An operator that supplies mountain and building sites needs an electric multirotor cargo drone that carries loads on a sling to places no truck reaches. Two people bring it to the site packed up, standing on its landing gear, set it up by hand with at most one spanner, fly it, and store it again through a workshop door. It works outdoors in dust and light rain.

The hook must stay shut without power, open under load on command, and also open by hand. All drives must be stoppable both at the aircraft and from outside the rotors. Batteries must be reachable without going under a rotor arm. The operator also wants two of its own 178 mm outrunner motors carried on board: 2.7 kg each, with fixed through axles, undriven, their leads shorted.

This is a premium product: lift and safety count for more than price. The maker is a small airframe and machining shop. It lays up no carbon itself, and can pay for one small plastics mould at most.

| Target or limit | Value |
|---|---|
| Slung load | 100 kg |
| Aircraft with batteries, no load | 135 kg at most |
| Flight with full load, in cruise | 25 min |
| Electric supply | 88.8 V nominal, 35 kW |
| Thrust with full load, full batteries | at least 1.6 times the weight |
| Cleared landing pad | 5.5 m across |
| Width when packed up, on its landing gear | 1.9 m at most |
| Touchdown, load already released | 1 m/s |
| Ground slope while packing up | 5 degrees |
| Volume | 60 a year |

---

**What has to be lifted**

The brief allows 235 kg at take-off. My mass estimate does not come down to that. The airframe, drives and batteries come to about 155 kg and the cables to 7 kg, so with the full load I size for 262 kg, or 2,570 N. A thrust of 1.6 times that is 4,110 N.

Four rotors would need 1,030 N each. A 60 inch blade pair gives 800 N for 58 N m, so that means about 75 N m a motor, and one lost drive drops the aircraft. Eight rotors ease each drive, but two more arms with their rotors add about 17 kg to a machine that is already too heavy. I take six, at 770 N each on full packs.

**Where the six arms point**

A 60 degree pitch is the obvious layout, and its discs would not overlap. But a rear arm at 60 degrees crosses the place behind the hub where the leads of the lower batteries rise. I put the arms on a 45 degree pitch instead and leave nose and tail empty, so packs and plugs are reached from behind through a 90 degree opening.

The price is overlap. Neighbouring axes are 2 x 1,682.5 x sin 22.5° = 1,288 mm apart, and the discs are 1,524 mm across. So the side rotors run 50 mm below the other four: 20 mm comes from the arm roots and 30 mm from the propeller adapters. The upper blades are coned by 3.5 degrees. The side arms are 50 x 44 mm tubes of 210 GPa carbon. At full thrust such an arm bends by 770 x 1,384³ / (3 x 210,000 x 122,800) = 26 mm at the rotor, which uses up about half of the step.

**Drives**

At 262 kg each rotor hovers on 428 N, which takes about 31 N m at 1,700 rpm. The direct-drive outrunner is rated at 36 N m and peaks at 60, against 58 N m for the blades at 800 N. At 30 rpm per volt it would run at 2,660 rpm unloaded on 88.8 V, above the 2,330 rpm at which the blades give 800 N, so I need no gearbox. The shaft runs in two sealed 6005 bearings. Stator and magnets are bought; we turn the carrier, bell and shaft round them. The blades are bought too. Each is held between two milled 7075 bars on a 10 mm shoulder screw, and folds on it.

The motor stands on a box of laser-cut sheet that holds the speed controller. The box top is a 6 mm spider, so air from the motor passes down through it and out at the sides.

**Folding a 1.3 m arm**

With fixed arms the aircraft is 3.6 m wide, so they must fold or come off. Downward fails: from the pivot to the end of the motor box is 1,286 mm, and the pivots stand only 1,152 to 1,172 mm above the floor. Taking the arms off would mean power connectors at every arm. I fold them upward on a 12 mm shoulder screw through two cheeks.

Full thrust puts 770 N x 1.178 m = 907 N m on the fold. The lock is an M12 screw 75 mm from the pivot, so it has to hold 12.1 kN, less about 1 kN for the arm's own weight. Its dome nut is tightened to 30 N m, and 30 / (0.2 x 0.012) = 12.5 kN, which keeps the joint closed by a small margin only if the preload really is that high, and the preload is to be measured. Torque alone scatters by about 30 %, and 0.7 x 12.5 = 8.8 kN would let the fold gape, so it must rise to 45 N m: 0.7 x 45 / (0.2 x 0.012) = 13.1 kN. At the other end it gives 1.3 x 45 / (0.2 x 0.012) = 24.4 kN, which the screw and the sleeve it clamps must first be shown to bear, and the dome nut's bond the 45 N m. A leaf pawl in a notched rim stops the screw from turning, and a 10 mm ball-lock pin through cheeks and ball backs it up. A second hole takes the same pin with the arm folded. The lock screw runs in a tube across the arm, which keeps it off the leads. Fourteen smaller ball-lock pins free the struts and stays.

The diagonal arms are 50 x 46 mm carbon. The worst section is where the root tube leaves the hub: 770 N x 1.384 m = 1,066 N m on 3,480 mm³ is 306 MPa, with no help from the struts. The tube's maker must confirm that it bears this in compression and fatigue; if not, it needs a thicker wall. The screws that clock the tubes in their sockets stand on the neutral axis. A glass ply keeps the carbon off the aluminium.

**The hub**

Clamping a tube to one plate would bend the plate. Each root tube lies instead in two sockets of a milled housing between two 3 mm plates, 78 mm apart. The sockets' centres are 135 mm apart, so 1,081 N m at the outer one becomes 8.0 kN at the inner and 8.8 kN at the outer, and the housing's webs hand this to the plates as pull and thrust.

The energy is 35 kW x 0.42 h = 14.7 kWh. Four packs of 88.8 V and 42 Ah hold 14.9 kWh and weigh 49.6 kg. Two stand in a case on the deck, on small foam pads, with a fan blowing round them. Two lie on the tray below and slide out to the rear. The operator's two motors sit on shelves behind the side arms.

**Letting go of the load**

The simplest release is a pin drawn out of the sling's link. At 2.5 g the pin carries 2,450 N; greased, at a friction of 0.2, it needs at least 490 N, and dry, at 0.7, 1,715 N, far more than the actuator's peak of 1,000 N. I use a latch beam with a pawl under its toe. The link hangs 13 mm from the pivot and the toe is held at 41 mm, so 981 N of load puts 311 N on the pawl. At 2.5 g that is 778 N, and the rod needs 0.2 x 778 x 18 / 26.5 = 106 N. Dry, at 0.7, it needs 370 N. The pawl's pin, 3 mm in radius and under 1,370 N, adds 0.7 x 1,370 x 3 / 26.5 = 109 N. That makes about 480 N, which an actuator rated at 400 N and 20 mm/s would miss by 80 N. I take one geared to 10 mm/s and rated at 800 N, which opens in 1 s. A lever on the pawl opens it by hand, and a spring keeps it shut. The hook turns on two more 6005 bearings.

**Standing on the ground**

The skids stand 1.6 m apart. For a 1 m/s touchdown with two thirds of the lift still on, I estimate up to 740 MPa in the upper legs, and 900 with the motors cut. Aluminium 7075 yields near 500, so the upper legs, rear legs and front rail are 42CrMo4 tube, hardened to yield at about 1,000 MPa. Those with bends are bent first and hardened after. The other straight tubes are 7075 and the bent ones 6061. The skids are welded to their saddles, which softens the 6061 there, so the stress at the welds has still to be worked out; if it is too high, the skids need a thicker wall. Each strut has a slit clamp at one end or both, set with the aircraft standing, so that the arm pins lie free.

**Power and stopping**

Peak current is 1,110 A, or 278 A a pack, behind a 300 A fuse each. Two main plugs and a latching contactor feed two copper stars, and two 25 mm² leads run inside each arm. The contactor needs no current to stay closed, so a lost feed does not drop the aircraft. A switch on the tray and a separate stop receiver each open it.

**Making and servicing it**

At 60 aircraft a year the commonest pieces run to hundreds or a few thousand. That suits turning, milling, sawing and laser cutting, and pays for no castings. The one mould goes to the lock knob, 360 a year.

The waist and legs are bonded on a level floor, the hub is built aside and held over the upper legs while the rail and the remaining struts are fitted. The finished arms are laid in their cradles from above. Blades and lower packs go on last. A hatch in the top plate reaches the upper packs' balance sockets.

**Check against the brief**

- Slung load 100 kg: missed within 235 kg at take-off, where it lifts 73 kg. With 100 kg it takes off at about 262 kg.
- Mass 135 kg: missed, about 162 kg. I see no cheap way to shed 27 kg: will the buyer take it at this mass?
- 25 minutes: to be tested in cruise, where the average must stay under 28.6 kW to keep a 20 % reserve. In hover it lasts a little under 20 minutes. If cruise draws more, the packs must grow or the load come down.
- Supply: 88.8 V met. 35 kW missed in hover, at 410 A x 88.8 V = 36.4 kW. May hover draw that, or should 7 kg come off the load?
- Thrust: not shown yet. It is 4,620 / 2,570 = 1.8 on full packs before the overlapping discs take their share. What they lose is to be tested, and must stay under 11 %; beyond that, the load must come down. Thrust also falls as the packs empty.
- Pad: met, 4.89 m over the blade tips.
- Folded width: met, 1.66 m over the skid caps.
- Touchdown at 1 m/s, the 5 degree slope, and dust and rain: to be tested. The rear arms must be folded first. In case the front ones go first, the tipping angle has to be worked out and, if under 5 degrees, the rear legs' heels set further back.
- Hook, stops, battery access and the two carried motors: provided as asked; the release is to be tested under load.
- Handling: one spanner does for the set-up, on the dome nuts. But at 162 kg the aircraft is too heavy for two people to carry, so a trolley rated for 250 kg, which jacks it up by its skids, is to be sold with it; it isn't in the model yet.
- Cost: not costed.

Some weak spots remain to be settled. The packs need about 690 Wh per litre, more than catalogue packs give; if no maker offers them, the case and the tray must be enlarged. The blade gap is least with a side rotor at full thrust beside a stopped neighbour, and must be measured on a stand; if it is too small, the upper four rotors need taller adapters. The landing frame lets the sling swing only about 16 degrees. Its waist must be widened to the swing that gusts and braking give, still to be worked out, at a cost in mass. The folded arms stand 2.46 m high, and straight blades reach higher. The trolley adds to that, so I need the height of the workshop door from the buyer; if it is too low, the arms must fold shorter. The hook must be kept greased.

**Still open**

The model below has none of these changes yet.

- Holding up release: lock torque, a source for the packs, sling clearance, blade gap, tipping angle, strength of the arm tubes and skid welds, thrust lost to overlap, power in cruise, the trolley.
- For the buyer: mass, hover power and door height.

design.py (build123d, millimetres) builds the pieces and their assembly, and ends with product, the parts list, where each made piece names the folder of its shop programs. Its other words: bodies: what moves as one, the first standing still; joins: how the copies of a body hold; joints: a tree, each at 0 in the pose drawn; stops: copies that meet at the end of a range; followers: pushed along until they touch; springs: their two ends; cables: drawn only; order: each copy with the way it comes from, and how far; show: about six seconds of the product at work; limbs: a latch, tab or flap that bends as part of its piece; carries: the load of its use; yearly: how many are made in a year; spec: the ratings, loads, sizes and flows of such a product; drives: what moves each axis; tools: tool points with their payload; balances: it walks, flies, swims or balances. Part 1 of 5:

FILE: design.py
"""Heavy-lift sling-load multirotor: six folding arms on an eight-arm pitch, plate hub, tube landing frame, release hook."""
import math
from collections import defaultdict, namedtuple
from functools import cache

from build123d import *


X, Y, Z = Vector(1, 0, 0), Vector(0, 1, 0), Vector(0, 0, 1)
PITCH = {3: 0.5, 4: 0.7, 5: 0.8, 6: 1, 8: 1.25, 10: 1.5, 12: 1.75}
CLEAR = {3: 3.4, 4: 4.5, 5: 5.5, 6: 6.6, 8: 9}
GLUE = 0.3  # on the diameter of a bonded tube, which is used as drawn
LEAD = 0.5  # lead-in chamfer
PIN_PRESS = 0.03  # dowels stand in undersize holes

# A hole: its mouth, the way into the metal, diameter, depth, how it is finished (drill, flat, ream, tap, tap through) and its countersink.
Bore = namedtuple("Bore", "at along d depth kind sink", defaults=["drill", 0])


def polar(r, angle):
    return r * math.cos(math.radians(angle)), r * math.sin(math.radians(angle))


def ring_of(r, count, start=0):
    return [polar(r, start + 360 * k / count) for k in range(count)]


def pair(*points):
    """Points with their images across x = 0."""
    return [(s * x, *rest) for x, *rest in points for s in (1, -1)]


def four(*points):
    return [(sx * x, sy * y) for x, y in points for sx, sy in ((1, 1), (-1, 1), (-1, -1), (1, -1))]


def octagon(end, side):
    """Eight corners from the one on the rear edge and the one on the side edge."""
    (a, b), (c, d) = end, side
    return [(c, d), (a, b), (-a, b), (-c, d), (-c, -d), (-a, -b), (a, -b), (c, -d)]


def turned_by(point, angle):
    v = Vector(*point).rotate(Axis.Z, angle)
    return v.X, v.Y


def sleeve(od, bore, z0, z1, lead=LEAD):
    """Outside and inside profile, as (r, z), of a plain turned ring."""
    r, b = od / 2, bore / 2
    return [(r - lead, z0), (r, z0 + lead), (r, z1 - lead), (r - lead, z1)], [(b + lead, z0), (b, z0 + lead), (b, z1 - lead), (b + lead, z1)]


# ---- Layout ----
WHEELBASE = 3365
ROTOR_R = WHEELBASE / 2
# The 60 inch discs overlap, so the side rotors run 50 below the others (20 in the root housings, 30 in the adapters) on stiffer arms
SIDE_Z, DIAGONAL_Z = 1152, 1172
Arm = namedtuple("Arm", "name angle z blades hand")  # blades: their angle to x at rest; hand: 1 turns anticlockwise from above
ARMS = [Arm("right", 0, SIDE_Z, 40, -1), Arm("rear right", 45, DIAGONAL_Z, -20, 1), Arm("rear left", 135, DIAGONAL_Z, 20, -1),
        Arm("left", 180, SIDE_Z, -40, 1), Arm("front left", 225, DIAGONAL_Z, 38, -1), Arm("front right", 315, DIAGONAL_Z, -38, 1)]

# ---- Motor: z = 0 on the motor box. Its inside is that of a 36-slot, 42-pole outrunner ----
BEARING_BORE, BEARING_OD, BEARING_W = 25, 47, 12  # 6005-2RS
BEARING_Z = (0.5, 32)
WAVE_Z, BEARING_TOP = (z + BEARING_W for z in BEARING_Z)
BEARING_SEAT, BEARING_SLIDE, BEARING_LIP = 46.98, 47.02, 41  # N7 where a bearing takes thrust, H7 where the wave washer moves it
STATOR_ID, STATOR_OD, STATOR_Z, STACK, SLOTS, POLES = 156, 196, 13, 26, 36, 42
MAGNET_ID, MAGNET_OD = 197.6, 208
BELL_D, BELL_FOOT, BELL_ROOF, BELL_TOP = 216, 6, 57, 62
BELL_VENTS, BELL_VENT_R, BELL_SPOKE, BELL_VENT_CORNER = 16, (38, 99), 5, 3.5
CARRIER_DISC, CARRIER_WINDOW_R, CARRIER_SPOKE, CARRIER_CORNER = 28, (31, 75), 16, 6
MOTOR_SCREWS = ring_of(40, 4)  # M8 on an 80 circle
HUB_SCREWS = ring_of(24, 4, 45)  # M6 on a 48 circle
HUB_D, FLANGE_Z, SHAFT_SEAT, SHAFT_THREAD, SHAFT_PITCH, SHAFT_END = 64, 49, 25.01, 24, 1.5, -12
CARRIER = ([(47.5, 0), (48, LEAD), (48, 10), (80, 10), (80, STATOR_Z), (77.97, STATOR_Z), (77.97, CARRIER_DISC - 1), (77, CARRIER_DISC),
            (27.5, CARRIER_DISC), (27.5, 46), (26.5, 47)],
           [(24, 0), (BEARING_SLIDE / 2, LEAD), (BEARING_SLIDE / 2, BEARING_Z[1] - 2), (BEARING_SEAT / 2, BEARING_Z[1] - 1), (BEARING_SEAT / 2, BEARING_TOP),
            (BEARING_LIP / 2, BEARING_TOP), (BEARING_LIP / 2, 47)])
CARRIER_HOLES = [Bore((x, y, 0), Z, 8, CARRIER_DISC, "tap through") for x, y in MOTOR_SCREWS]
BELL = ([(107.5, BELL_FOOT), (BELL_D / 2, BELL_FOOT + LEAD), (BELL_D / 2, 13), (106.5, 14.5), (106.5, BELL_TOP - 3), (103.5, BELL_TOP, 3)],
        [(105, BELL_FOOT), (104.03, BELL_FOOT + 1), (104.03, STATOR_Z + STACK + 1), (103.2, STATOR_Z + STACK + 1), (103.2, BELL_ROOF),
         (13, BELL_ROOF), (12.5, BELL_ROOF + LEAD), (12.5, BELL_TOP)])
BELL_HOLES = [Bore((x, y, BELL_TOP), -Z, CLEAR[6], BELL_TOP - BELL_ROOF) for x, y in HUB_SCREWS]
SHAFT = ([(11, SHAFT_END), (SHAFT_THREAD / 2, SHAFT_END + 1), (SHAFT_THREAD / 2, 3), (SHAFT_SEAT / 2, 3.5), (SHAFT_SEAT / 2, BEARING_TOP), (15, BEARING_TOP),
          (15, FLANGE_Z), (HUB_D / 2, FLANGE_Z), (HUB_D / 2, BELL_ROOF), (12.48, BELL_ROOF), (12.48, 66.5), (12, 67)], [(9, SHAFT_END), (9, 67)])
SHAFT_HOLES = [*[Bore((x, y, BELL_ROOF), -Z, 6, BELL_ROOF - FLANGE_Z, "tap through") for x, y in HUB_SCREWS],
               *[Bore((x, y, BELL_ROOF), -Z, 12, BELL_ROOF - FLANGE_Z + 0.5, "flat") for x, y in ring_of(23.5, 4)]]
WAVE_GAP = 1  # the wave washer is 3 high when free, and is drawn as a flat ring
INNER_SPACER = sleeve(30, 25.1, 0, BEARING_Z[1] - WAVE_Z, 0.3)
OUTER_SPACER = sleeve(46.9, BEARING_LIP, 0, BEARING_Z[1] - WAVE_Z - WAVE_GAP, 0.3)

# ---- Propeller ----
PROP_R = 762  # 60 inch: 415 N and 30 N m at 1680 rpm, 800 N and 58 N m at 2330 rpm
CONE, CONE_R = 3.5, 110  # the upper four rotors are coned, so that they clear a side rotor at full thrust even when they stand still
ADAPTER_LOW, ADAPTER_TALL, POST_PILOT = 18, 48, 16
BLADE_BOLT, BLADE_ROOT, BLADE_FACING, BLADE_HOLE, YOKE_END = 55, 22, 0.5, 10.1, 19
FLAT_SWING, CONED_SWING = (-124.3, 125.8), (-123.2, 124.6)  # back and forward, until the root meets a hub screw
LOWER_YOKE_T, UPPER_YOKE_T = 10, 9  # with the blade, 1 more than the shoulder of its screw, so that the nut squeezes
M8_WASHER = 1.6
# radius, chord, pitch angle, thickness, sweep of the chord's middle
BLADE_ROWS = [(74, 38, 0, 20, 0), (110, 52, 12, 17, -3), (160, 88, 20, 14, -12), (215, 108, 21, 12, -17), (300, 104, 18, 10, -15), (420, 90, 14, 8, -11),
              (540, 74, 11, 6.5, -7), (650, 59, 9, 5, -4), (735, 47, 8, 4, -3), (PROP_R, 26, 8, 2.5, -11)]
YOKE_POST = ([(7.5, -15), (7.98, -14.5), (7.98, 0), (11, 0), (11, BLADE_ROOT - LEAD), (10.5, BLADE_ROOT)], [])
YOKE_POST_HOLES = [Bore((0, 0, BLADE_ROOT), -Z, 6, 12, "tap")]
LOWER_YOKE_HOLES = [Bore((0, 0, LOWER_YOKE_T), -Z, POST_PILOT, LOWER_YOKE_T, "ream"), *[Bore((x, 0, LOWER_YOKE_T), -Z, BLADE_HOLE, LOWER_YOKE_T) for x in (BLADE_BOLT, -BLADE_BOLT)],
                    *[Bore((x, y, LOWER_YOKE_T), -Z, CLEAR[6], LOWER_YOKE_T) for x, y in HUB_SCREWS]]
UPPER_YOKE_HOLES = [Bore((0, 0, UPPER_YOKE_T), -Z, CLEAR[6], UPPER_YOKE_T), *[Bore((x, 0, UPPER_YOKE_T), -Z, BLADE_HOLE, UPPER_YOKE_T) for x in (BLADE_BOLT, -BLADE_BOLT)]]


def adapter_profile(h):
    return ([(31.5, 0), (HUB_D / 2, LEAD), (HUB_D / 2, h - LEAD), (31.5, h)],
            [(13, 0), (12.5, LEAD), (12.5, h - 7), (POST_PILOT / 2, h - 7), (POST_PILOT / 2, h)])


def adapter_holes(h):
    lightening = [Bore((x, y, h), -Z, 15, h) for x, y in ring_of(22.5, 4)] if h == ADAPTER_TALL else []
    return [Bore((x, y, h), -Z, CLEAR[6], h) for x, y in HUB_SCREWS] + lightening


# ---- Motor box: origin on the arm's axis under the motor, x outward ----
BOX_L, BOX_W, BOX_TOP, BOX_FLOOR = 216, 146, 20, -54
BOX_TOP_T, BOX_SKIN, POST = 6, 1.5, 14
SPIDER_HUB, SPIDER_ARM, SPIDER_RIM = 100, 40, 6  # the top is a spider, whose arms run straight from the motor to the corner screws
BOX_H = BOX_TOP - BOX_FLOOR
MOTOR_Z = BOX_TOP + BOX_TOP_T
POST_X, POST_Y = (BOX_L - POST) / 2, (BOX_W - POST) / 2
SIDE_SCREW_Z = (BOX_FLOOR + 19, BOX_TOP - 19)
BOX_SLOTS = [(-14, 100, 14), (-36, 100, 8)]  # height, length, width
END_T, END_WINDOW, END_SCREW_Z, FOOT_H = 1, (104, 40), (-7, -27), 8  # a framed window shuts the outer end; the floor's screws stand out as feet
TIP_SCREWS = [polar(35, a) for a in (15, 165, 235, 305)]
TIP_PILOT, TIP_FLANGE, TIP_L, TIP_FLAT = 32, 6, 52, 29.5  # the flat on top of the flange lies 2.5 under the bell
BLOCK_WINDOW, BLOCK_WINDOW_X, BLOCK_WINDOW_Y = (54, 14), 48.5, -17
BLOCK_WEB, BLOCK_RELIEF = 8, 116  # between its two corner posts the end block is relieved from inside
ESC_SIZE, ESC_X, ESC_TERMINALS, ESC_SCREWS = (140, 72, 44), -6, (18, 40, 64), four((55, 28))
BOX_TOP_HOLES = [Bore((x, y, BOX_TOP_T), -Z, CLEAR[d], BOX_TOP_T) for d, centres in ((8, MOTOR_SCREWS), (6, four((POST_X, POST_Y)))) for x, y in centres]
BOX_POST_HOLES = [Bore((0, 0, BOX_TOP), -Z, 6, 12, "tap"), Bore((0, 0, BOX_FLOOR), Z, 6, 12, "tap"),
                  *[Bore((0, POST / 2, z), -Y, 5, POST, "tap through") for z in SIDE_SCREW_Z],
                  *[Bore((POST / 2, 0, z), -X, 4, POST, "tap through") for z in END_SCREW_Z]]
# The end block lies flat: x across the arm, y up, z from its outer face into the box
END_BLOCK_FACE_HOLES = [Bore((x, y, POST), -Z, 5, POST, "tap through") for x, y in TIP_SCREWS]
END_BLOCK_EDGE_HOLES = [hole for s in (1, -1) for hole in (
    Bore((s * POST_Y, BOX_TOP, POST / 2), -Y, 6, 12, "tap"), Bore((s * POST_Y, BOX_FLOOR, POST / 2), Y, 6, 12, "tap"),
    *[Bore((s * BOX_W / 2, y, POST / 2), -s * X, 5, 10, "tap") for y in SIDE_SCREW_Z])]

# ---- Arm: carbon tube, with a thicker wall of stiffer fibre in the side arms. A ply of glass keeps the carbon off the aluminium ----
ARM_D, ARM_BORE, SIDE_BORE, ARM_SEAT, SOCKET_D = 50, 46, 44, 50.2, 58
ROOT_TUBE_R, PIVOT_R = 125, 505
PIN_SCREW, PIN_HOLE = 4, 4.2  # each socket is bonded, and clocked by two screws whose tips stand in holes on the tube's neutral axis


def pin_holes(d, *levels, axis=Y):
    return [Bore(axis * s * d / 2 + Z * z, axis * -s, PIN_SCREW, (d - ARM_SEAT) / 2 + LEAD, "tap through") for z in levels for s in (1, -1)]


# The fold: z along the arm from the pivot, x up. The sleeve's ball end turns in the root's cradle, on one screw through both cheeks
FOLD_D, CRADLE_D, FOLD_COLLAR, SLEEVE_COLLAR, FOLD_BORE, BALL_BORE = 56, 56.4, 74, 70, 44, 24
ROOT_END, ROOT_PIN, ROOT_SEAT, CRADLE_END, LOCK_Z, SLEEVE_SEAT, SLEEVE_PIN, SLEEVE_END = -105, -70, -36, 84, 75, 96, 150, 165
CHEEK_TOP, CHEEK_END, CRADLE_TOP, CHEEK_GAP, CHEEK_FLAT, CHEEK_SEAT, CHEEK_CORNER = 15, 32, -8, 56.8, 35, (-12, 32), 6.5
SLEEVE_FLAT, ROOT_FLAT, LOCK_HOLE, LOCK_SLOT, FLAT_W = 26, -34, 16, 13, 32
CABLE_SLOT, CABLE_SLOT_END = 33, 6
PIVOT_D, BUSH_D, BUSH_L, BUSH_AT = 12, 14, 10, 17
# A ball-lock pin passes through both cheeks and the ball: under the pivot it backs up the lock in flight, ahead of it it holds the folded arm
SAFETY_D, SAFETY_HOLE, SAFETY_R, SAFETY_L = 10, 10.1, 19, 78
FOLD_ROOT = ([(28.5, ROOT_END), (SOCKET_D / 2, ROOT_END + LEAD), (SOCKET_D / 2, -46), (36, -46), (FOLD_COLLAR / 2, -45), (FOLD_COLLAR / 2, CRADLE_END - 1), (36, CRADLE_END)],
             [(25.6, ROOT_END), (ARM_SEAT / 2, ROOT_END + LEAD), (ARM_SEAT / 2, ROOT_SEAT), (FOLD_BORE / 2, ROOT_SEAT), (FOLD_BORE / 2, -CRADLE_D / 2),
              (CRADLE_D / 2, -CRADLE_D / 2), (CRADLE_D / 2, CRADLE_END)])
FOLD_ROOT_PINS = pin_holes(SOCKET_D, ROOT_PIN)
BALL_TAIL = -math.sqrt((FOLD_D / 2) ** 2 - 16 ** 2)
FOLD_SLEEVE = ([(16, BALL_TAIL), (FOLD_D / 2, 0, FOLD_D / 2), (FOLD_D / 2, 55), (CRADLE_D / 2, 56), (CRADLE_D / 2, 97), (SOCKET_D / 2, 98), (SOCKET_D / 2, 140), (34, 140),
                (SLEEVE_COLLAR / 2, 141), (SLEEVE_COLLAR / 2, SLEEVE_END - 1), (34, SLEEVE_END)],
               [(BALL_BORE / 2, BALL_TAIL), (BALL_BORE / 2, 12), (FOLD_BORE / 2, 12), (FOLD_BORE / 2, SLEEVE_SEAT), (ARM_SEAT / 2, SLEEVE_SEAT), (ARM_SEAT / 2, SLEEVE_END - LEAD), (25.6, SLEEVE_END)])
FOLD_SLEEVE_PINS = pin_holes(SLEEVE_COLLAR, SLEEVE_PIN)
# Each lock is an M12 screw that draws sleeve and cradle together, and tightens clockwise. It runs in a fixed tube across the arm, which keeps it from the leads
# A diagonal arm's screw has a left-hand thread in its post, and draws a collar up under the cradle. A side arm's hangs from a barrel, and its neck bears on the cradle
# Run down, collar and neck swing out past the cradle's end, and the screw stays on the arm
NECK_H, NECK_D, NECK_FOOT, NECK_FLATS, NECK_DRIVE, NECK_BORE, KNOB_HUB_H, LOCK_POST_H, COLLAR_H = 62, 34, 26, 26, 14, 13, 18, 56, 12
KNOB_FLATS, KNOB_H, KNOB_ROOF, KNOB_WALL, KNOB_RIB, KNOB_FILLET, DRAFT = 74, 56, 4, 3, 2, 1, 1
TOP_ROD, TOP_TURNS, UNDER_ROD, UNDER_TURNS, UNDER_OUT, DOME_DEPTH = 200, 19, 140, 25, 33, 14
LOCK_TUBE_L, LOCK_THREAD_L, BARREL_HEAD, BARREL_ROOT = SLEEVE_FLAT + 27, 24, (24, 6), 0.8
# A lock carries 5.5 kN in hover and 11 kN at full thrust. Run up by hand, it is tightened by its dome nut to 30 N m, which is 12.5 kN, so the fold doesn't gape
# Collar and neck have a notched rim. A leaf pawl under the cradle stands in a notch, and the screw can't turn until a thumb presses the leaf up
RIM_D, RIM_Z, NOTCHES, NOTCH_W, NOTCH_R, NOTCH_DEPTH = 38, 6, 12, 4.4, 14.5, 3.5
LEAF_T, LEAF_W, LEAF_TONGUE, LEAF_TAIL, LEAF_SEAT, LEAF_BLOCK_W, LEAF_BLOCK_T, LEAF_SCREWS, LEAF_LIFT = 0.8, 18, 4, 22, -36, 16, 5, (-6, -16), 3
LEAF_TIP = LOCK_Z - NOTCH_R - 0.7
LEAF_SEAT_HOLES = [Bore((LEAF_SEAT, 0, z), X, 4, -LEAF_SEAT - CRADLE_D / 2 + LEAD, "tap through") for z in LEAF_SCREWS]
LEAF_BLOCK_HOLES = [Bore((x, 0, LEAF_BLOCK_T), -Z, CLEAR[4], LEAF_BLOCK_T) for x in LEAF_SCREWS]
LOCK_FOOT = [(12.5, 0), (NECK_FOOT / 2, LEAD), (NECK_FOOT / 2, RIM_Z), (RIM_D / 2, RIM_Z)]
LOCK_TUBE = [(7.5, -LOCK_TUBE_L), (LOCK_HOLE / 2 - 0.05, LEAD - LOCK_TUBE_L), (LOCK_HOLE / 2 - 0.05, -BARREL_ROOT), (LOCK_HOLE / 2 - 0.05 + BARREL_ROOT, 0)]
LOCK_SINK = LOCK_HOLE + 2  # takes the bevelled root of a post or barrel
LOCK_NECK = ([*LOCK_FOOT, (RIM_D / 2, COLLAR_H), (NECK_D / 2, COLLAR_H + 2), (NECK_D / 2, NECK_H - LEAD), (16.5, NECK_H)],
             [(NECK_BORE / 2, 0), (NECK_BORE / 2, NECK_H - LOCK_THREAD_L), (6, NECK_H - LOCK_THREAD_L), (6, NECK_H)])
KNOB_HUB = (sleeve(NECK_D, 12, 0, KNOB_HUB_H)[0], [(6, 0), (6, KNOB_HUB_H)])
LOCK_POST = ([*LOCK_TUBE, (14, 0), (14, 6), (16, 8), (16, LOCK_POST_H - 1), (15, LOCK_POST_H)],
             [(NECK_BORE / 2, -LOCK_TUBE_L), (NECK_BORE / 2, LOCK_POST_H - LOCK_THREAD_L), (6, LOCK_POST_H - LOCK_THREAD_L), (6, LOCK_POST_H)])
LOCK_COLLAR = ([*LOCK_FOOT, (RIM_D / 2, COLLAR_H - LEAD), (RIM_D / 2 - LEAD, COLLAR_H)], [(6, 0), (6, COLLAR_H)])
ARM_BARREL = ([*LOCK_TUBE, (BARREL_HEAD[0] / 2, 0), (BARREL_HEAD[0] / 2, BARREL_HEAD[1] - 1), (BARREL_HEAD[0] / 2 - 1, BARREL_HEAD[1])],
              [(6, -LOCK_TUBE_L), (6, LOCK_THREAD_L - LOCK_TUBE_L), (NECK_BORE / 2, LOCK_THREAD_L - LOCK_TUBE_L), (NECK_BORE / 2, BARREL_HEAD[1])])
STRAP_T, STRAP_W, STRAP_R, STRAP_ANGLE, STRAP_HOLE = 1, 38, 28.3, 190, 25  # a rolled cover round the head of the barrel
SLEEVE_R, SLEEVE_D, SLEEVE_L, SLEEVE_PINS = 745, 55, 155, (22, 130)
ARM_SLEEVE = sleeve(SLEEVE_D, ARM_SEAT, 0, SLEEVE_L)
ARM_SLEEVE_PINS = pin_holes(SLEEVE_D, *SLEEVE_PINS)
SPACER_L = 16
SPACER_RING = sleeve(62, ARM_SEAT, 0, SPACER_L)
RING_D, RING_L, RING_EAR, RING_EAR_W, RING_SLIT, RING_SCREW = 68, 16, 48, 22, 3, 41
ARM_TUBE_R, ROOT_TUBE_L = PIVOT_R + SLEEVE_SEAT, PIVOT_R + ROOT_SEAT - ROOT_TUBE_R
ARM_TUBE_L = ROTOR_R - BOX_L / 2 - TIP_FLANGE - ARM_TUBE_R
# Each front arm has a clamp ring against its fold, and the right one a bright sleeve behind that
ROOT_RING_R, ROOT_SLEEVE_L, ROOT_SLEEVE_PIN = PIVOT_R + ROOT_END - RING_L, 82, 48
ROOT_SLEEVE_R, ROOT_SLEEVE = ROOT_RING_R - ROOT_SLEEVE_L, sleeve(SLEEVE_D, ARM_SEAT, 0, ROOT_SLEEVE_L)
ROOT_SLEEVE_PINS = pin_holes(SLEEVE_D, ROOT_SLEEVE_PIN)
TIP_SLEEVE = ([(15.5, -5), (15.97, -4.5), (15.97, 0), (41, 0), (41, TIP_FLANGE), (SOCKET_D / 2, TIP_FLANGE), (SOCKET_D / 2, TIP_L - 1), (28, TIP_L)],
              [(13, -5), (13, TIP_FLANGE), (ARM_SEAT / 2, TIP_FLANGE), (ARM_SEAT / 2, TIP_L - LEAD), (25.6, TIP_L)])
TIP_SLEEVE_HOLES = [Bore((x, y, 0), Z, CLEAR[5], TIP_FLANGE) for x, y in TIP_SCREWS]
TIP_PIN = 30
TIP_SLEEVE_PINS = pin_holes(SOCKET_D, TIP_PIN, axis=X)

# ---- Hub ----
LOWER_T, DECK_T, TOP_T, TRAY_T, PILLAR_H, PILLAR_D, SPACER_BORE = 3, 3, 1.5, 3, 120, 12, 7
# A root housing holds each tube in two bonded sockets. Its webs join the deck to the lower plate, so that these take the arm's moment as pull and thrust
HOUSING_H, HOUSING_BOLT, HOUSING_BOLT_R, HOUSING_BOSS, HOUSING_WEB, HOUSING_CORNER = 78, 33, (143, 290), 8, 2, 6.5
LOWER_Z = (SIDE_Z + DIAGONAL_Z - HOUSING_H) / 2  # top of the lower plate
DECK_Z = LOWER_Z + HOUSING_H + DECK_T
TOP_Z = DECK_Z + PILLAR_H + TOP_T
TRAY_Z = LOWER_Z - LOWER_T - PILLAR_H
# The housing: z along the arm, y up. Its bore is off centre, and the side arms' housings stand upside down
HOUSING_THIN, HOUSING_THICK = SIDE_Z - LOWER_Z, DIAGONAL_Z - LOWER_Z
HOUSING_R, HOUSING_L = HOUSING_BOLT_R[0] - HOUSING_BOSS, HOUSING_BOLT_R[1] - HOUSING_BOLT_R[0] + 2 * HOUSING_BOSS
INNER_SOCKET, OUTER_SOCKET, HOUSING_PIN, HOUSING_GROOVE = 16, 40, 129, (28, 19)
DOWEL_D, DOWEL_L, DOWEL_DEPTH, DOWEL_X, DOWEL_R = 8, 10, 7, 21, 276


def housing_holes(up):
    """In the face that looks toward up * y: two threads, half of the two through holes, and the dowel."""
    y, way, dowel = HOUSING_THIN if up > 0 else -HOUSING_THICK, Y * -up, (up * DOWEL_X, DOWEL_R - HOUSING_R)
    return [*[Bore((x, y, HOUSING_BOSS), way, 8, 16, "tap") for x in (HOUSING_BOLT, -HOUSING_BOLT)],
            *[Bore((x, y, HOUSING_L - HOUSING_BOSS), way, CLEAR[8], HOUSING_H / 2 + 1, "flat") for x in (HOUSING_BOLT, -HOUSING_BOLT)],
            Bore((dowel[0], y, dowel[1]), way, DOWEL_D - 0.2, DOWEL_DEPTH + 0.6, "flat"), Bore((dowel[0], y, dowel[1]), way, DOWEL_D - PIN_PRESS, DOWEL_DEPTH, "ream")]


def dowel_holes(up, thickness):
    """In the plate above or below the housings."""
    return [Bore((*turned_by((DOWEL_R, up * DOWEL_X), arm.angle), thickness), -Z, DOWEL_D + 0.02, thickness, "ream") for arm in ARMS]


HOUSING_PINS = pin_holes(SOCKET_D, HOUSING_PIN, axis=X)
DECK_OUTLINE, TOP_OUTLINE, TRAY_SIZE, TRAY_Y = octagon((205, 258), (312, 100)), octagon((188, 190), (260, 62)), (440, 502), -9
INNER_BOLTS, OUTER_BOLTS = ([turned_by((r, s * HOUSING_BOLT), arm.angle) for arm in ARMS for s in (1, -1)] for r in HOUSING_BOLT_R)
UPPER_PILLARS = four((184, 160), (242, 52))
# The hook beam is a box tube on the tray, bolted under the front cross beam and on the rear one, which hang beside the root housings
# The rear cross beam lies under the tray, and the lower packs slide out over it
FRONT_PILLAR, REAR_PILLAR, CROSS_BOLT, DECK_POST = (188, -247), (208, 228), 14, (0, -247)
FRONT_PILLARS, REAR_PILLARS = pair(FRONT_PILLAR), pair(REAR_PILLAR)
FRONT_CROSS_BOLTS, REAR_CROSS_BOLTS = (pair((CROSS_BOLT, y)) for _, y in (FRONT_PILLAR, REAR_PILLAR))
BEAM_W, BEAM_H, BEAM_T, BEAM_ACCESS = 50, 30, 2, 12  # the screws' heads lie inside it, under access holes
CROSS_W, CROSS_H, CROSS_T, CROSS_L = 24, 25, 3, 434
PACK, PACK_CORNER, PACK_GRIP = (152, 344, 104), 12, (90, 44, 24)  # 24 semi-solid cells in series, 88.8 V 42 Ah
PAD_T, UPPER_PACK_X, LOWER_PACK_AT, PACK_SCREWS = 8, 77.7, (116, 42), [(0, 130), (0, -130)]
# The upper packs stand between small pads. A fan under the deck's front blows along their undersides, up the gaps round them and over their tops, and out at the back
PAD, PAD_CORNER, PAD_FREE = (44, 60), 6, 10  # soft closed-cell foam, squeezed by a fifth
DECK_PADS, DECK_HOLE, SEAL_D, SEAL_FREE = four((125, 125)), 150, 184, 11  # a ring of the same foam, squeezed by 27 %, seals the hole over the bus stars
LID_PADS = [*DECK_PADS, (0, 135), (0, -135)]
FAN, FAN_Y, FAN_WAY, FAN_HUB, FAN_SCREWS = (80, 80, 25), -134, 76, 40, four((35.75, 35.75))
VENT, VENTS, VENT_PITCH, VENT_X, VENT_Z = (6, 24), 7, 12, 64, 100  # slots opposite a pack's handle
LINER, LINER_X, LINER_Z = (90, 80, 4.5), 62, 46  # foam on the case's walls and between the upper packs takes up their tolerance and their swelling
CASE_X, CASE_Y, CASE_T, CASE_BEND, CASE_SEAM, CASE_TAB, CASE_TAB_X = 158, 176, 1, 12, 0.5, (30, 2.8), 60
CASE_NOTCH = (113, 140, 44)  # from x to x, down to z: an upper pack's leads lift out of it
# Two strips under the top plate hold the case's rim. A hatch covers the packs' balance sockets
STRIP, STRIP_Y, STRIP_SCREWS = (160, 10, 6), CASE_Y + 5.5, (-68, 0, 68)
HATCH_T, HATCH_OUTLINE, HATCH_WAY, HATCH_BAR, CLINCH_HOLE = 1, octagon((92, 142), (138, 56)), 186, 22, 5.4
HATCH_SCREWS = [(x, 0) for x in STRIP_SCREWS] + [bolt for bolt in INNER_BOLTS if abs(bolt[1]) > 100]
CONVERTER, CONVERTER_X, CONVERTER_SCREWS, WIRE_WAY = (62, 170, 100), 195, [(0, 66), (0, -66)], (212, -120)
LEAD_HOLE, DECK_WAY, LOWER_WAY, RELEASE_WAY = 18, 22, 44, 10  # each with a rubber bush
PLUG_X, PLUG_Y, PLUG, FUSE_AT, FUSE_BOX = 52, 224, (66, 54, 195), (120, 231), (56, 40, 150)
PLUG_SHOULDER, PLUG_GRIP = 155, 18  # the looped leads enter 40 below the top, behind the grip, so a plug can rise 80 with no tighter bend; it is off its pins at 56
PLUG_SCREWS, PLUG_LEADS, FUSE_SCREWS = [(20, 16), (-20, -16)], [(-14, 13), (6, -13)], [(18, 10), (-18, -10)]
# Each pack's leads end in a plug in the back of a fuse box; drawn out, it goes on the charger
PACK_PLUG, PACK_PLUG_NOSE, PACK_PLUG_Z, PACK_LEAD, PACK_LEAD_X = (46, 28, 40), (36, 12, 22), (46, 106), 10, (121, 132)
PACK_SOCKET = [size - grip for size, grip in zip(PACK_PLUG_NOSE, (0.06, 0, 0.06))]  # its sprung contacts grip the nose
SWITCH_AT = (204, -212)
# Each pack reports its cells, current and temperature by CAN, through its plug and the fuse box. A Hall monitor round both plus feeds measures the bus on its own
DATA_WAY, MONITOR, MONITOR_Y, MONITOR_WINDOW, MONITOR_WINDOW_Z = (100, 190), (90, 22, 52), 176, (78, 20), 31
# Three whips hang under the tray's rear, in free air and facing the ground: two for the radio, one for the stop receiver
AERIAL_L, AERIALS, STOP_AERIAL, RECEIVER, RECEIVER_X = 100, pair((206, 160)), (-206, 60), (30, 60, 24), -196
MAST_AT, MAST_L, MAST_D = (270, 72), 240, 10
MAST_FOOT = ([(10.5, 0), (11, LEAD), (11, 16), (8, 24), (8, 43.5), (7.5, 44)], [(0, 20), (5.05, 20), (5.05, 44)])
MAST_FOOT_HOLES = [Bore((0, 0, 0), Z, 6, 15, "tap")]
MAST_HEAD = ([(7.5, 0), (8, LEAD), (8, 18), (17, 27), (17, 35.5), (16.5, 36)], [(5.05, 0), (5.05, 24), (3, 24), (3, 36)])
# Two bladeless motors stand behind the side arms. Each is bolted to a shelf, and its bell turns about a fixed axle, whose top takes a keeper's clamp
CAN_AT, CAN_D, CAN_BASE, CAN_H, CAN_NECK, HUB_CAP_T = (397, 200), 178, 28, 66, 42, 5
CAN_R, CAN_ANGLE = math.hypot(*CAN_AT), math.degrees(math.atan2(CAN_AT[1], CAN_AT[0]))
SHELF_T, SHELF_W, SHELF_BOLTS = 4, 68, [(228, 22), (228, -22), (292, 0)]
PARK_BLOCK, PARK_BLOCK_R, PARK_BLOCK_SCREWS = (20, 46, 20), 334, [(0, 16), (0, -16)]  # shorts the motor's phases, which brakes it
CAN_SCREWS = ring_of(50, 4, 45)
BUS_T, BUS_R, BUS_ARM, BUS_FEED, BUS_POST_H, BUS_HOLE = 6, 62, 16, 42, 18, 16.2  # copper stars, given an insulating coat once they are wired
ARM_LEAD, FEED_LEAD, PALM, FEED_X, FEED_ANGLE = 9, 12, 3, 12, 45  # the minus feeds lie aslant, to pass the contactor
CABLE_LUG_L = {ARM_LEAD: 30, FEED_LEAD: 40}
BUS_SCREWS = [polar(BUS_R, arm.angle) for arm in ARMS] + pair((FEED_X, BUS_R))
BUS_SPIGOT = BUS_POST_H + 3
BUS_POST = ([(15.5, 0), (16, LEAD), (16, BUS_POST_H), (8, BUS_POST_H), (8, BUS_SPIGOT - LEAD), (7.5, BUS_SPIGOT)], [(4.25, 0), (4.25, BUS_SPIGOT)])
CONTACTOR_Y, CONTACTOR, CONTACTOR_SCREWS = 128, (60, 56, 58), [(20, 0), (-20, 0)]  # its output is a copper blade, screwed straight on the plus star
BRACE_FEET = [turned_by((HOUSING_BOLT_R[1], s * HOUSING_BOLT), -45 * s) for s in (1, -1)]  # each on a bolt through a root housing
BAY_Y = -188  # avionics, ahead of the lower packs
BOARD, BOARD_X, BOARD_T, BOARD_POST, BOARD_HOLE, BOARD_SCREWS = (124, 76), 108, 1.6, 12, 3.2, four((56, 32)) + [(0, 18), (0, -18)]
SOCKETS = {"right feed": (54, 9), "left feed": (54, -7), "autopilot": (-54, 0), "radio": (-36, -30), "release": (40, 30), "receiver": (-18, -30), "contactor": (4, -30),
           "stop": (26, -30), "fan": (44, -30)}
# The lacquered board lies under a hood on a foam gasket. Its leads leave level, each through its own hole in a slit rubber entry at either end
HOOD, HOOD_WALL, HOOD_CORNER, HOOD_BOSS, HOOD_SCREWS, INSERT_L = (158, 86, 62), 1.8, 8, 11, four((72, 36)), 8
GASKET_FREE, GASKET_T, GASKET_W, ENTRY_Z, ENTRY_PITCH, ENTRY_H, ENTRY_T = 3, 2, 8, 46, 8, 20, 4
PWM_LEADS = [arm.name for arm in sorted(ARMS, key=lambda arm: (arm.angle + 90) % 360, reverse=True)]
# By end of the hood: the leads from back to front, in pairs one over the other
ENTRIES = {-1: [("release", PWM_LEADS[0]), PWM_LEADS[1:3], PWM_LEADS[3:5], ("autopilot", PWM_LEADS[5]), ("left plus", "left minus"), ("radio", "contactor"), ("receiver", "fan")],
           1: [("right plus", "right minus"), ("stop",)]}
ENTRY_W = {end: ENTRY_PITCH * len(columns) + 4 for end, columns in ENTRIES.items()}
ENTRY_HOLES = {end: {name: (ENTRY_PITCH * ((len(columns) - 1) / 2 - k), ENTRY_PITCH * (row - 0.5)) for k, column in enumerate(columns) for row, name in enumerate(column)}
               for end, columns in ENTRIES.items()}
SMALL_LEAD, AUTOPILOT_LEAD = 4, 5
AUTOPILOT, AUTOPILOT_X, RADIO, RADIO_X, RADIO_SCREWS = (56, 84, 32), -76, (48, 70, 72), -148, [(0, 22), (0, -22)]

# ---- Hook ----
HOOK_D, HOOK_FLATS, HOOK_BORE, HOOK_MOUNT_H, HOOK_L, ACTUATOR_SCREWS = 86, 80, 64, 50, 153, [(0, 12), (0, -12)]
HOOK_SCREWS = four(polar(37.5, 67.5))  # in four of the housing's eight corners
HOOK_Z = TRAY_Z - TRAY_T - HOOK_MOUNT_H - HOOK_L  # foot of the housing
HOOK_SEAT, HOOK_SPAN = 5, BEARING_Z[1] - BEARING_Z[0]  # two 6005 bearings lie against a shoulder between them, as far apart as a motor's
HOOK_MOUNT = ([(HOOK_BORE / 2 - LEAD, -4), (HOOK_BORE / 2 - 0.03, -3.5), (HOOK_BORE / 2 - 0.03, 0), (HOOK_D / 2, 0), (HOOK_D / 2, HOOK_MOUNT_H - LEAD), (42.5, HOOK_MOUNT_H)],
              [(29, -4), (29, 3), (32, 6), (32, HOOK_MOUNT_H)])
HOOK_MOUNT_HOLES = [Bore((x, y, HOOK_MOUNT_H), -Z, CLEAR[6], HOOK_MOUNT_H) for x, y in HOOK_SCREWS]
HOOK_HOUSING = ([(39, 0), (HOOK_D / 2, 4), (HOOK_D / 2, HOOK_L)],
                [(24, 0), (BEARING_SEAT / 2, LEAD), (BEARING_SEAT / 2, HOOK_SEAT + BEARING_W), (BEARING_LIP / 2, HOOK_SEAT + BEARING_W), (BEARING_LIP / 2, HOOK_SEAT + HOOK_SPAN),
                 (BEARING_SEAT / 2, HOOK_SEAT + HOOK_SPAN), (BEARING_SEAT / 2, 49), (HOOK_BORE / 2, 51), (HOOK_BORE / 2, HOOK_L - LEAD), (HOOK_BORE / 2 + LEAD, HOOK_L)])
HOOK_HOUSING_HOLES = [Bore((x, y, HOOK_L), -Z, 6, 18, "tap") for x, y in HOOK_SCREWS]
HOOK_COVER, HOOK_COVER_Z, HOOK_COVER_SCREWS = (26, 64, 6), 108, (24, -24)  # over a hole through which the actuator's rod is greased
HOOK_COVER_HOLES = [Bore((HOOK_FLATS / 2, 0, HOOK_COVER_Z - 10), -X, 16, 12), *[Bore((HOOK_FLATS / 2, 0, HOOK_COVER_Z + z), -X, 4, 10, "tap through") for z in HOOK_COVER_SCREWS]]
HOOK_PORTS = [Bore((*polar(HOOK_FLATS / 2, a), 22), -Vector(*polar(1, a)), 4, (HOOK_FLATS - BEARING_LIP) / 2 + LEAD, "tap through") for a in (225, 315)]  # for grease; screws shut them
BLOCK_D, BLOCK_H, PUSH_ROD_D = 76, 91, 10
BLOCK_Z = HOOK_Z - 2 - BLOCK_H
SPINDLE_SEAT = HOOK_Z + HOOK_SEAT - BLOCK_Z
SPINDLE_NUT = SPINDLE_SEAT + HOOK_SPAN + BEARING_W
SPINDLE_END = SPINDLE_NUT + 9
# In the block's slot, as (y, z): the latch is a beam that carries the link between its pivot and its toe, and a sprung pawl hooks under the toe
# The actuator's rod pushes the pawl's nose down, or a hand lifts its lever. Pushed shut, the toe passes the pawl's bevel and is caught
LATCH_T, LATCH_SLOT, LATCH_SLOT_TOP = 12, 12.4, 36
LATCH_PIVOT, LATCH_PIN, LATCH_HUB, BEAM_TOP, BEAM_FOOT, LATCH_SWING, LATCH_OVER = (-13, 12), 8, 8.5, 5, -7, 75, 2
STOP_PIN, LATCH_STOP_R, LATCH_STOP_ANGLE = 6, 15, 175
LATCH_STOP = tuple(p + q for p, q in zip(LATCH_PIVOT, polar(LATCH_STOP_R, LATCH_STOP_ANGLE)))
PAWL_PIVOT, PAWL_PIN, PAWL_DROP, PAWL_BITE, PAWL_NOSE, PAWL_NOSE_R, PAWL_SWING = (28, 18), 6, 18, 4, (1.5, 29), 3.5, 20
PAWL_BACK, PAWL_HEEL, SPRING_Y, SPRING_HOLE, SPRING_L, SPRING_D, SPRING_WIRE = 25, 31.5, 33.5, 5.5, 26, 5, 0.7
ROD_GAP, RELEASE = 1, 10  # drawn back, the rod stands clear of the pawl, and the block swivels round it freely
LINK_POCKET, LINK_POCKET_DEPTH, LINK_FLARE, LINK_FLARE_ANGLE = (46, 10), 16, 8, 41  # the flare lets the link lean 30 degrees each way
HOOK_BLOCK = ([(35, 0), (BLOCK_D / 2, 3), (BLOCK_D / 2, BLOCK_H - 1), (37, BLOCK_H), (15.5, BLOCK_H), (15.5, SPINDLE_SEAT), (SHAFT_SEAT / 2, SPINDLE_SEAT),
               (SHAFT_SEAT / 2, SPINDLE_NUT - 3.5), (SHAFT_THREAD / 2, SPINDLE_NUT - 3), (SHAFT_THREAD / 2, SPINDLE_END - 1), (11, SPINDLE_END)],
              [(0, 66), (6, 66), (6, SPINDLE_END)])
ROD_GUIDE = Bore((0, 0, 0), Z, PUSH_ROD_D, 68, "ream")
SPRING_SEAT = Bore((0, SPRING_Y, LATCH_SLOT_TOP), Z, SPRING_HOLE, PAWL_BACK + SPRING_L - LATCH_SLOT_TOP, "flat")
BLOCK_PINS = [Bore((BLOCK_D / 2, *at), -X, d - PIN_PRESS, BLOCK_D, "ream") for at, d in ((LATCH_PIVOT, LATCH_PIN), (LATCH_STOP, STOP_PIN), (PAWL_PIVOT, PAWL_PIN))]
BLOCK_HOLLOWS = [Bore((x, y, BLOCK_H), -Z, 18, 48, "flat") for x, y in ring_of(25.5, 6)]
GREASE_PORT = Bore((0, -BLOCK_D / 2, 56), Y, 6, 12, "tap")  # a screw shuts it
GREASE_WAY = GREASE_PORT._replace(d=4, depth=BLOCK_D / 2, kind="drill")
LATCH_HOLES, PAWL_HOLES = ([Bore((0, 0, LATCH_T), -Z, pin + 0.05, LATCH_T, "ream")] for pin in (LATCH_PIN, PAWL_PIN))
PUSH_ROD_Z, PUSH_ROD_L = BLOCK_Z + PAWL_NOSE[1] + PAWL_NOSE_R + ROD_GAP, 130
PUSH_ROD = ([(4.5, 0), (4.97, LEAD), (4.97, PUSH_ROD_L - LEAD), (4.5, PUSH_ROD_L)], [])
PUSH_ROD_HOLES = [Bore((0, 0, PUSH_ROD_L), -Z, 5, 11, "tap")]
ACTUATOR_D, ACTUATOR_L = 40, 112
# Sling: straight length, centre-line radius and wire of the long link, the short link, the ring and the eye. Its links are plain welded ones
LINKS = [(86, 14, 8), (52, 14, 8), (0, 33, 12), (0, 16, 10)]
LINK_LIFT, SLING_DROP = 1.1, 60  # up from the latch to the roof of its pocket; down until it is clear of the open latch
ANCHOR_L, FLUKE_T, FLUKE_SPAN = 96, 10, 47
ANCHOR_SHANK = ([(9.5, 0), (10, LEAD), (10, 40), (14, 48), (14, ANCHOR_L - 1), (13, ANCHOR_L)], [])
ANCHOR_SLOT, ANCHOR_BOLT = 24, 11
ANCHOR_HOLES = [Bore((0, 0, ANCHOR_L), -Z, 10, 19, "tap"), Bore((0, 10, ANCHOR_BOLT), -Y, CLEAR[6], 20)]

# ---- Landing frame: the four legs and the front rail are hardened chrome-moly steel, the other straight tubes 7075 and the bent ones 6061 ----
# The struts end on slit clamps, which are set with the aircraft standing, so that the arms' pins then lie free. The waist's fittings are bonded
TUBE, TUBE_WALL, LEG_WALL, WAIST_WALL, SKID_WALL, STRUT, STRUT_WALL, BENT_STRUT_WALL = 30, 1.5, 2.5, 2, 2, 22, 1, 1.5
SPIGOT, LEG_SPIGOT = ((TUBE - GLUE) / 2 - wall for wall in (TUBE_WALL, LEG_WALL))
WAIST_Z, WAIST_FRONT, WAIST_REAR, INNER_X, OUTER_X, LOW_BAR_Z, LOW_BAR_X = 370, -225, 145, 178, 272, 250, 318  # the sling and its line swing 16 degrees each way
TEE_W, TEE_RUN, TEE_BRANCH, TEE_ROUND, TEE_CORNER, SOCKET = 36, 60, 45, 12, 6, 17  # SOCKET: its floor, from the run's axis

POST_Y_AT = WAIST_FRONT + TEE_BRANCH + TEE_RUN / 2
TEE_BORES = [Bore((TEE_RUN / 2, 0, 0), -X, TUBE + GLUE, TEE_RUN), Bore((0, TEE_BRANCH, 0), -Y, TUBE + GLUE, TEE_BRANCH - SOCKET)]
WAIST_PIN = 32  # the branch of each tee and knuckle is clocked on its tube by a screw, as the arms' sockets are
TEE_PIN, KNUCKLE_PIN = (Bore(way * TEE_W / 2 + branch * WAIST_PIN, -way, PIN_SCREW, (TEE_W - TUBE) / 2 + LEAD, "tap through") for way, branch in ((Z, Y), (X, Z)))
BALL_D = 44
BALL_NECK = math.sqrt((BALL_D / 2) ** 2 - (TEE_W / 2) ** 2)
KNUCKLE = ([(0, -BALL_D / 2), (BALL_D / 2, 0, BALL_D / 2), (TEE_W / 2, BALL_NECK, BALL_D / 2), (TEE_W / 2, TEE_BRANCH - LEAD), (17.5, TEE_BRANCH)],
           [(0, SOCKET), ((TUBE + GLUE) / 2, SOCKET), ((TUBE + GLUE) / 2, TEE_BRANCH - LEAD), (15.5, TEE_BRANCH)])
KNUCKLE_BORE = Bore((0, BALL_D / 2, 0), -Y, TUBE + GLUE, BALL_D)
BALL_CAP = ([(0, -BALL_D / 2), (BALL_D / 2, 0, BALL_D / 2), (TEE_W / 2, BALL_NECK, BALL_D / 2), (TEE_W / 2, 23.5), (17.5, 24)],
            [(0, -4), ((TUBE + GLUE) / 2, -4), ((TUBE + GLUE) / 2, 23.5), (15.5, 24)])
TUBE_PLUG, LEG_PLUG = (([(r - LEAD, -12), (r, -11.5), (r, 0), (15, 0), (15, 2), (12, 5, 3)], []) for r in (SPIGOT, LEG_SPIGOT))
COUPLER = sleeve(TEE_W, TUBE + GLUE, -75, 75)
FOOT_X, FOOT_BALL, FOOT_D, FOOT_FLOOR, FOOT_L = 121, 46, 38, 21, 66  # an upper leg stands in a socket on the rear bar
FOOT = ([(0, -FOOT_BALL / 2), (FOOT_BALL / 2, 0, FOOT_BALL / 2), (FOOT_D / 2, math.sqrt(FOOT_BALL ** 2 - FOOT_D ** 2) / 2, FOOT_BALL / 2), (FOOT_D / 2, FOOT_L - LEAD), (18.5, FOOT_L)],
        [(0, FOOT_FLOOR), ((TUBE + GLUE) / 2, FOOT_FLOOR), ((TUBE + GLUE) / 2, FOOT_L - LEAD), (15.5, FOOT_L)])
SADDLE_L = 21  # from the skid's axis to the end of the rear leg
SADDLE = ([(14.5, 6), (15, 6.5), (15, SADDLE_L), (SPIGOT, SADDLE_L), (SPIGOT, SADDLE_L + 24.5), (SPIGOT - LEAD, SADDLE_L + 25)], [])
LUG_L, LUG_T, LUG_TIP, TONGUE, EYE_HOLE, LUG_FILLET = 30, 9, 12, 10, 8.2, 5.5
LUG = {TUBE: (36, 34, 23.5), ARM_D: (57, 48, 35.5)}  # ring, reach of the eye's hole, reach of the clamp's screw
LUG_EAR, LUG_EAR_W, LUG_SLIT = 5, 16, 2
EYE_FLAT, EYE_FLOOR, EYE_L = 26, 33, 62
HUB_LUG_H = 38
HUB_LUG = ([(0, -LUG_TIP), (LUG_TIP, 0, LUG_TIP), (LUG_TIP, HUB_LUG_H - 14), (14, HUB_LUG_H - 12), (14, HUB_LUG_H - LEAD), (13.5, HUB_LUG_H)], [])
HUB_LUG_FLAT = 19
HUB_LUG_HOLES = [Bore((0, 0, HUB_LUG_H), -Z, 8, 18, "tap")]
# It stands on a slope of 7 degrees while its arms are folded, the rear ones first. The wide knee bears a landing at 1 m/s
# Such a landing puts up to 740 MPa on the upper legs, 660 on the rear legs and 610 on the rail, which yield at about 1000
REAR_LEG_LEAN, REAR_LEG_KNEE, REAR_LEG_HEEL, KNEE_BEND, HEEL_BEND = 24, 328, 720, 100, 60
SKID_X, SKID_BEND, SKID_KNEE_Y, SKID_TOE, SKID_JOINT_Z, SKID_TAIL, SKID_SLEEVE, CAP_D = 804, 90, -412, (535, -648), 64, 72, 150, 48
RUBBER_BORE = 29  # of the caps and sleeves, which stretch over the skid
SKID_LUGS = (78, 46)  # from the toe
LEG_TOP = (376, -480, 1116)
LEG_LUGS = {"rail": 16, "front strut": 50, "side brace": 86, "outer strut": 124, "inner strut": 160, "front brace": 194, "rear brace": 228}  # from the top
RAIL_Y, RAIL_Z, RAIL_KNEE, RAIL_BEND, BRACKET_X, BRACKET_T, BRACKET_BOLTS = -335, 1194, 232, 90, 150, 12, (-246, -214)
# The rail has no holes: a slim cap and two screws clamp it in the half seat of each bracket
CLAMP_GAP, CLAMP_SCREW, CLAMP_EAR, CLAMP_EAR_T, CLAMP_BAND, CLAMP_FILLET = 1, 24, 29, 6.5, 3.5, 3.5
BRACE_ELBOW, KEEPER_KNEE, TIE_KNEE, TIE_FOOT, STRUT_BEND = (690, -152, 1072), (660, 175, 1205), (392, 628, 1100), (90, 243), 55


def eye_profile(d):
    """A ball-ended tongue about the pin at z = 0, and a socket for a tube of diameter d."""
    ball, r, bore = (LUG_TIP if d == STRUT else 14), d / 2 + 2, (d + GLUE) / 2
    return ([(0, -ball), (ball, 0, ball), (ball, EYE_FLAT), (r, EYE_FLAT + 5), (r, EYE_L - LEAD), (r - LEAD, EYE_L)],
            [(0, EYE_FLOOR), (bore, EYE_FLOOR), (bore, EYE_L - LEAD), (bore + LEAD, EYE_L)])


def pillar_holes(h):
    return [Bore((0, 0, h), -Z, 6, 18, "tap"), Bore((0, 0, 0), Z, 6, 18, "tap")]


# ---- Where the frame's tubes and struts lie. The right side is worked out; the left is its image ----
def frame(origin, z, x=None):
    return Plane(origin=origin, x_dir=x, z_dir=z).location


def square_to(v, axis):
    return (v - axis * v.dot(axis)).normalized()


def image(v, side):
    return Vector(side * v.X, v.Y, v.Z)


def on_arm(angle, r):
    return Vector(*polar(r, angle), DIAGONAL_Z if angle else SIDE_Z)


class Seat:
    """A lug on a tube of diameter d. It is turned about the tube until it faces its strut; d = 0 is a lug on the hub's lower plate."""

    def __init__(self, centre, axis, d):
        self.centre, self.axis, self.d = Vector(centre), Vector(axis).normalized(), d
        self.pin = self.centre

    def face(self, target, lug_side):
        self.out = square_to(target - (self.centre if self.d else self.pin), self.axis)
        self.normal = self.axis.cross(self.out)
        self.normal *= math.copysign(1, self.normal.dot(lug_side))  # the lug lies on this side of the eye
        self.pin = self.centre + (self.out * LUG[self.d][1] if self.d else -self.normal * TONGUE)
        self.way = (target - self.pin).normalized()


class Strut:
    """A tube with an eye at each end, straight or with one bend at the knee."""

    def __init__(self, first, second, lug_side, knee=None, far_side=None):
        self.seats, self.knee = (first, second), knee and Vector(knee)
        for _ in range(40):
            first.face(self.knee or second.pin, Vector(lug_side))
            second.face(self.knee or first.pin, far_side or first.normal)
        ends = [seat.pin + seat.way * EYE_FLOOR for seat in self.seats]
        self.points = [ends[0], self.knee, ends[1]] if knee else ends
        self.length = (ends[1] - ends[0]).length


def flat_path(points):
    """The plane of a bent tube, with x along its first straight, and its corners in that plane."""
    ahead = (points[1] - points[0]).normalized()
    plane = Plane(origin=points[0], x_dir=ahead, z_dir=ahead.cross(points[2] - points[1]))
    return plane, [(q.X, q.Y) for q in map(plane.to_local_coords, points)]


def bent_place(points, side):
    return flat_path([image(p, side) for p in points])[0].location


# Rear leg: half of the rear bar, then down to a heel on the floor, then up to the skid, all in one leaning plane
LEG_DOWN = Vector(0, *polar(1, REAR_LEG_LEAN - 90))
JOINT_DEPTH, FLOOR_DEPTH = ((WAIST_Z - z) / -LEG_DOWN.Z for z in (SKID_JOINT_Z, TUBE / 2))


def heel_depth():
    """The depth of the heel's corner at which its bend touches the floor."""
    depth = FLOOR_DEPTH
    for _ in range(20):
        down, up = math.atan2(depth, REAR_LEG_HEEL - REAR_LEG_KNEE), math.atan2(depth - JOINT_DEPTH, SKID_X - REAR_LEG_HEEL)
        depth = FLOOR_DEPTH + HEEL_BEND * (math.cos((up - down) / 2) / math.cos((up + down) / 2) - 1)
    return depth


REAR_BAR = Vector(0, WAIST_REAR, WAIST_Z)
HEEL, SKID_JOINT = REAR_BAR + X * REAR_LEG_HEEL + LEG_DOWN * heel_depth(), REAR_BAR + X * SKID_X + LEG_DOWN * JOINT_DEPTH
TO_HEEL = (HEEL - SKID_JOINT).normalized()
REAR_LEG = [REAR_BAR + X * 0.5, REAR_BAR + X * REAR_LEG_KNEE, HEEL, SKID_JOINT + TO_HEEL * SADDLE_L]
SKID_KNEE, TOE = Vector(SKID_X, SKID_KNEE_Y, CAP_D / 2), Vector(*SKID_TOE, CAP_D / 2)
SKID_WAY, TOE_WAY = (SKID_JOINT - SKID_KNEE).normalized(), (TOE - SKID_KNEE).normalized()
SKID = [SKID_JOINT + SKID_WAY * SKID_TAIL, SKID_KNEE, TOE]
SADDLE_ANGLE = SKID_WAY.get_angle(TO_HEEL) - 90

INSIDE_TEE, OUTSIDE_TEE = INNER_X - (TEE_RUN + LUG_L) / 2, INNER_X + (TEE_RUN + LUG_L) / 2
FRONT_LEG_UPPER = Strut(Seat(TOE - TOE_WAY * SKID_LUGS[0], TOE_WAY, TUBE), Seat((OUTSIDE_TEE, WAIST_FRONT, WAIST_Z), X, TUBE), -Z)
FRONT_LEG_LOWER = Strut(Seat(TOE - TOE_WAY * SKID_LUGS[1], TOE_WAY, TUBE), Seat((OUTSIDE_TEE, POST_Y_AT, LOW_BAR_Z), X, TUBE), Z)
WAIST_BRACE = Strut(Seat((OUTER_X, WAIST_REAR - TEE_BRANCH - LUG_L / 2, WAIST_Z), Y, TUBE), Seat((INSIDE_TEE, POST_Y_AT, LOW_BAR_Z), X, TUBE), Z)

LEG_FOOT = REAR_BAR + X * FOOT_X
LEG_WAY, UPPER_LEG_L = (Vector(LEG_TOP) - LEG_FOOT).normalized(), (Vector(LEG_TOP) - LEG_FOOT).length - FOOT_FLOOR
FOOT_TILT = 90 - LEG_WAY.get_angle(X)
ON_LEG = {name: Seat(Vector(LEG_TOP) - LEG_WAY * down, LEG_WAY, TUBE) for name, down in LEG_LUGS.items()}
ON_LEG["rail"].face(Vector(RAIL_KNEE, RAIL_Y, RAIL_Z), Y)
RAIL_END = ON_LEG["rail"].pin + ON_LEG["rail"].way * EYE_FLOOR
RAIL = [RAIL_END, Vector(RAIL_KNEE, RAIL_Y, RAIL_Z), Vector(-RAIL_KNEE, RAIL_Y, RAIL_Z), image(RAIL_END, -1)]
FRONT_BRACE, REAR_BRACE = (Strut(ON_LEG[name], Seat((*foot, LOWER_Z - LOWER_T - HUB_LUG_H), Z, 0), -X)
                           for name, foot in zip(("front brace", "rear brace"), BRACE_FEET))

# Lugs on the arms lie above their eyes, so that the arms lift off them once the ball-lock pins are drawn
FRONT_LUGS = (SLEEVE_R + SLEEVE_L + LUG_L / 2, SLEEVE_R + SLEEVE_L + SPACER_L + LUG_L * 1.5)
REAR_LUGS = (*FRONT_LUGS, FRONT_LUGS[1] + LUG_L)
SIDE_LUGS = (PIVOT_R + SLEEVE_END + LUG_L / 2, PIVOT_R + SLEEVE_END + LUG_L * 1.5)


def arm_seat(angle, r):
    return Seat(on_arm(angle, r), (*polar(1, angle), 0), ARM_D)


CAN_TOP = LOWER_Z - LOWER_T + CAN_BASE + CAN_H
FRONT_STRUT = Strut(arm_seat(-45, FRONT_LUGS[0]), ON_LEG["front strut"], Z)
STAY = Strut(arm_seat(-45, FRONT_LUGS[1]), Seat((INNER_X, WAIST_REAR - TEE_BRANCH - LUG_L / 2 - 20, WAIST_Z), Y, TUBE), Z)
SIDE_BRACE = Strut(arm_seat(0, SIDE_LUGS[0]), ON_LEG["side brace"], Z, BRACE_ELBOW)
KEEPER = Strut(arm_seat(0, SIDE_LUGS[1]), Seat((*CAN_AT, CAN_TOP + CAN_NECK - LUG_L / 2), Z, ARM_D), Z, KEEPER_KNEE)
REAR_STRUT_INNER = Strut(arm_seat(45, REAR_LUGS[0]), ON_LEG["inner strut"], Z)
REAR_TIE = Strut(arm_seat(45, REAR_LUGS[1]), Seat((*TIE_FOOT, LOWER_Z + HUB_LUG_H), -Z, 0), Z, TIE_KNEE, X)
REAR_STRUT_OUTER = Strut(arm_seat(45, REAR_LUGS[2]), ON_LEG["outer strut"], Z)
STAY_L, STAY_BARREL = (STAY.seats[0].pin - STAY.seats[1].pin).length, 190

# Sawn tubes: diameter, wall, length
SAWN = {"Front bar": (TUBE, TUBE_WALL, 2 * (OUTER_X + 16)), "Low bar": (TUBE, TUBE_WALL, 2 * LOW_BAR_X),
        "Waist tube": (TUBE, WAIST_WALL, WAIST_REAR - WAIST_FRONT - 2 * SOCKET), "Waist post": (TUBE, TUBE_WALL, WAIST_Z - LOW_BAR_Z - 2 * SOCKET),
        "Upper leg": (TUBE, LEG_WALL, UPPER_LEG_L),
        **{name: (STRUT, STRUT_WALL, strut.length) for name, strut in (
            ("Outer front leg", FRONT_LEG_UPPER), ("Inner front leg", FRONT_LEG_LOWER), ("Waist brace", WAIST_BRACE), ("Front brace", FRONT_BRACE),
            ("Rear brace", REAR_BRACE), ("Front strut", FRONT_STRUT), ("Inner rear strut", REAR_STRUT_INNER), ("Outer rear strut", REAR_STRUT_OUTER))}}
TUBE_PINS = {name: [Bore(way * TUBE / 2 + Z * z, -way, PIN_HOLE, TUBE) for z, way in ((WAIST_PIN - SOCKET, X), (SAWN[name][2] + SOCKET - WAIST_PIN, far))]
             for name, far in (("Waist tube", X), ("Waist post", Y))}
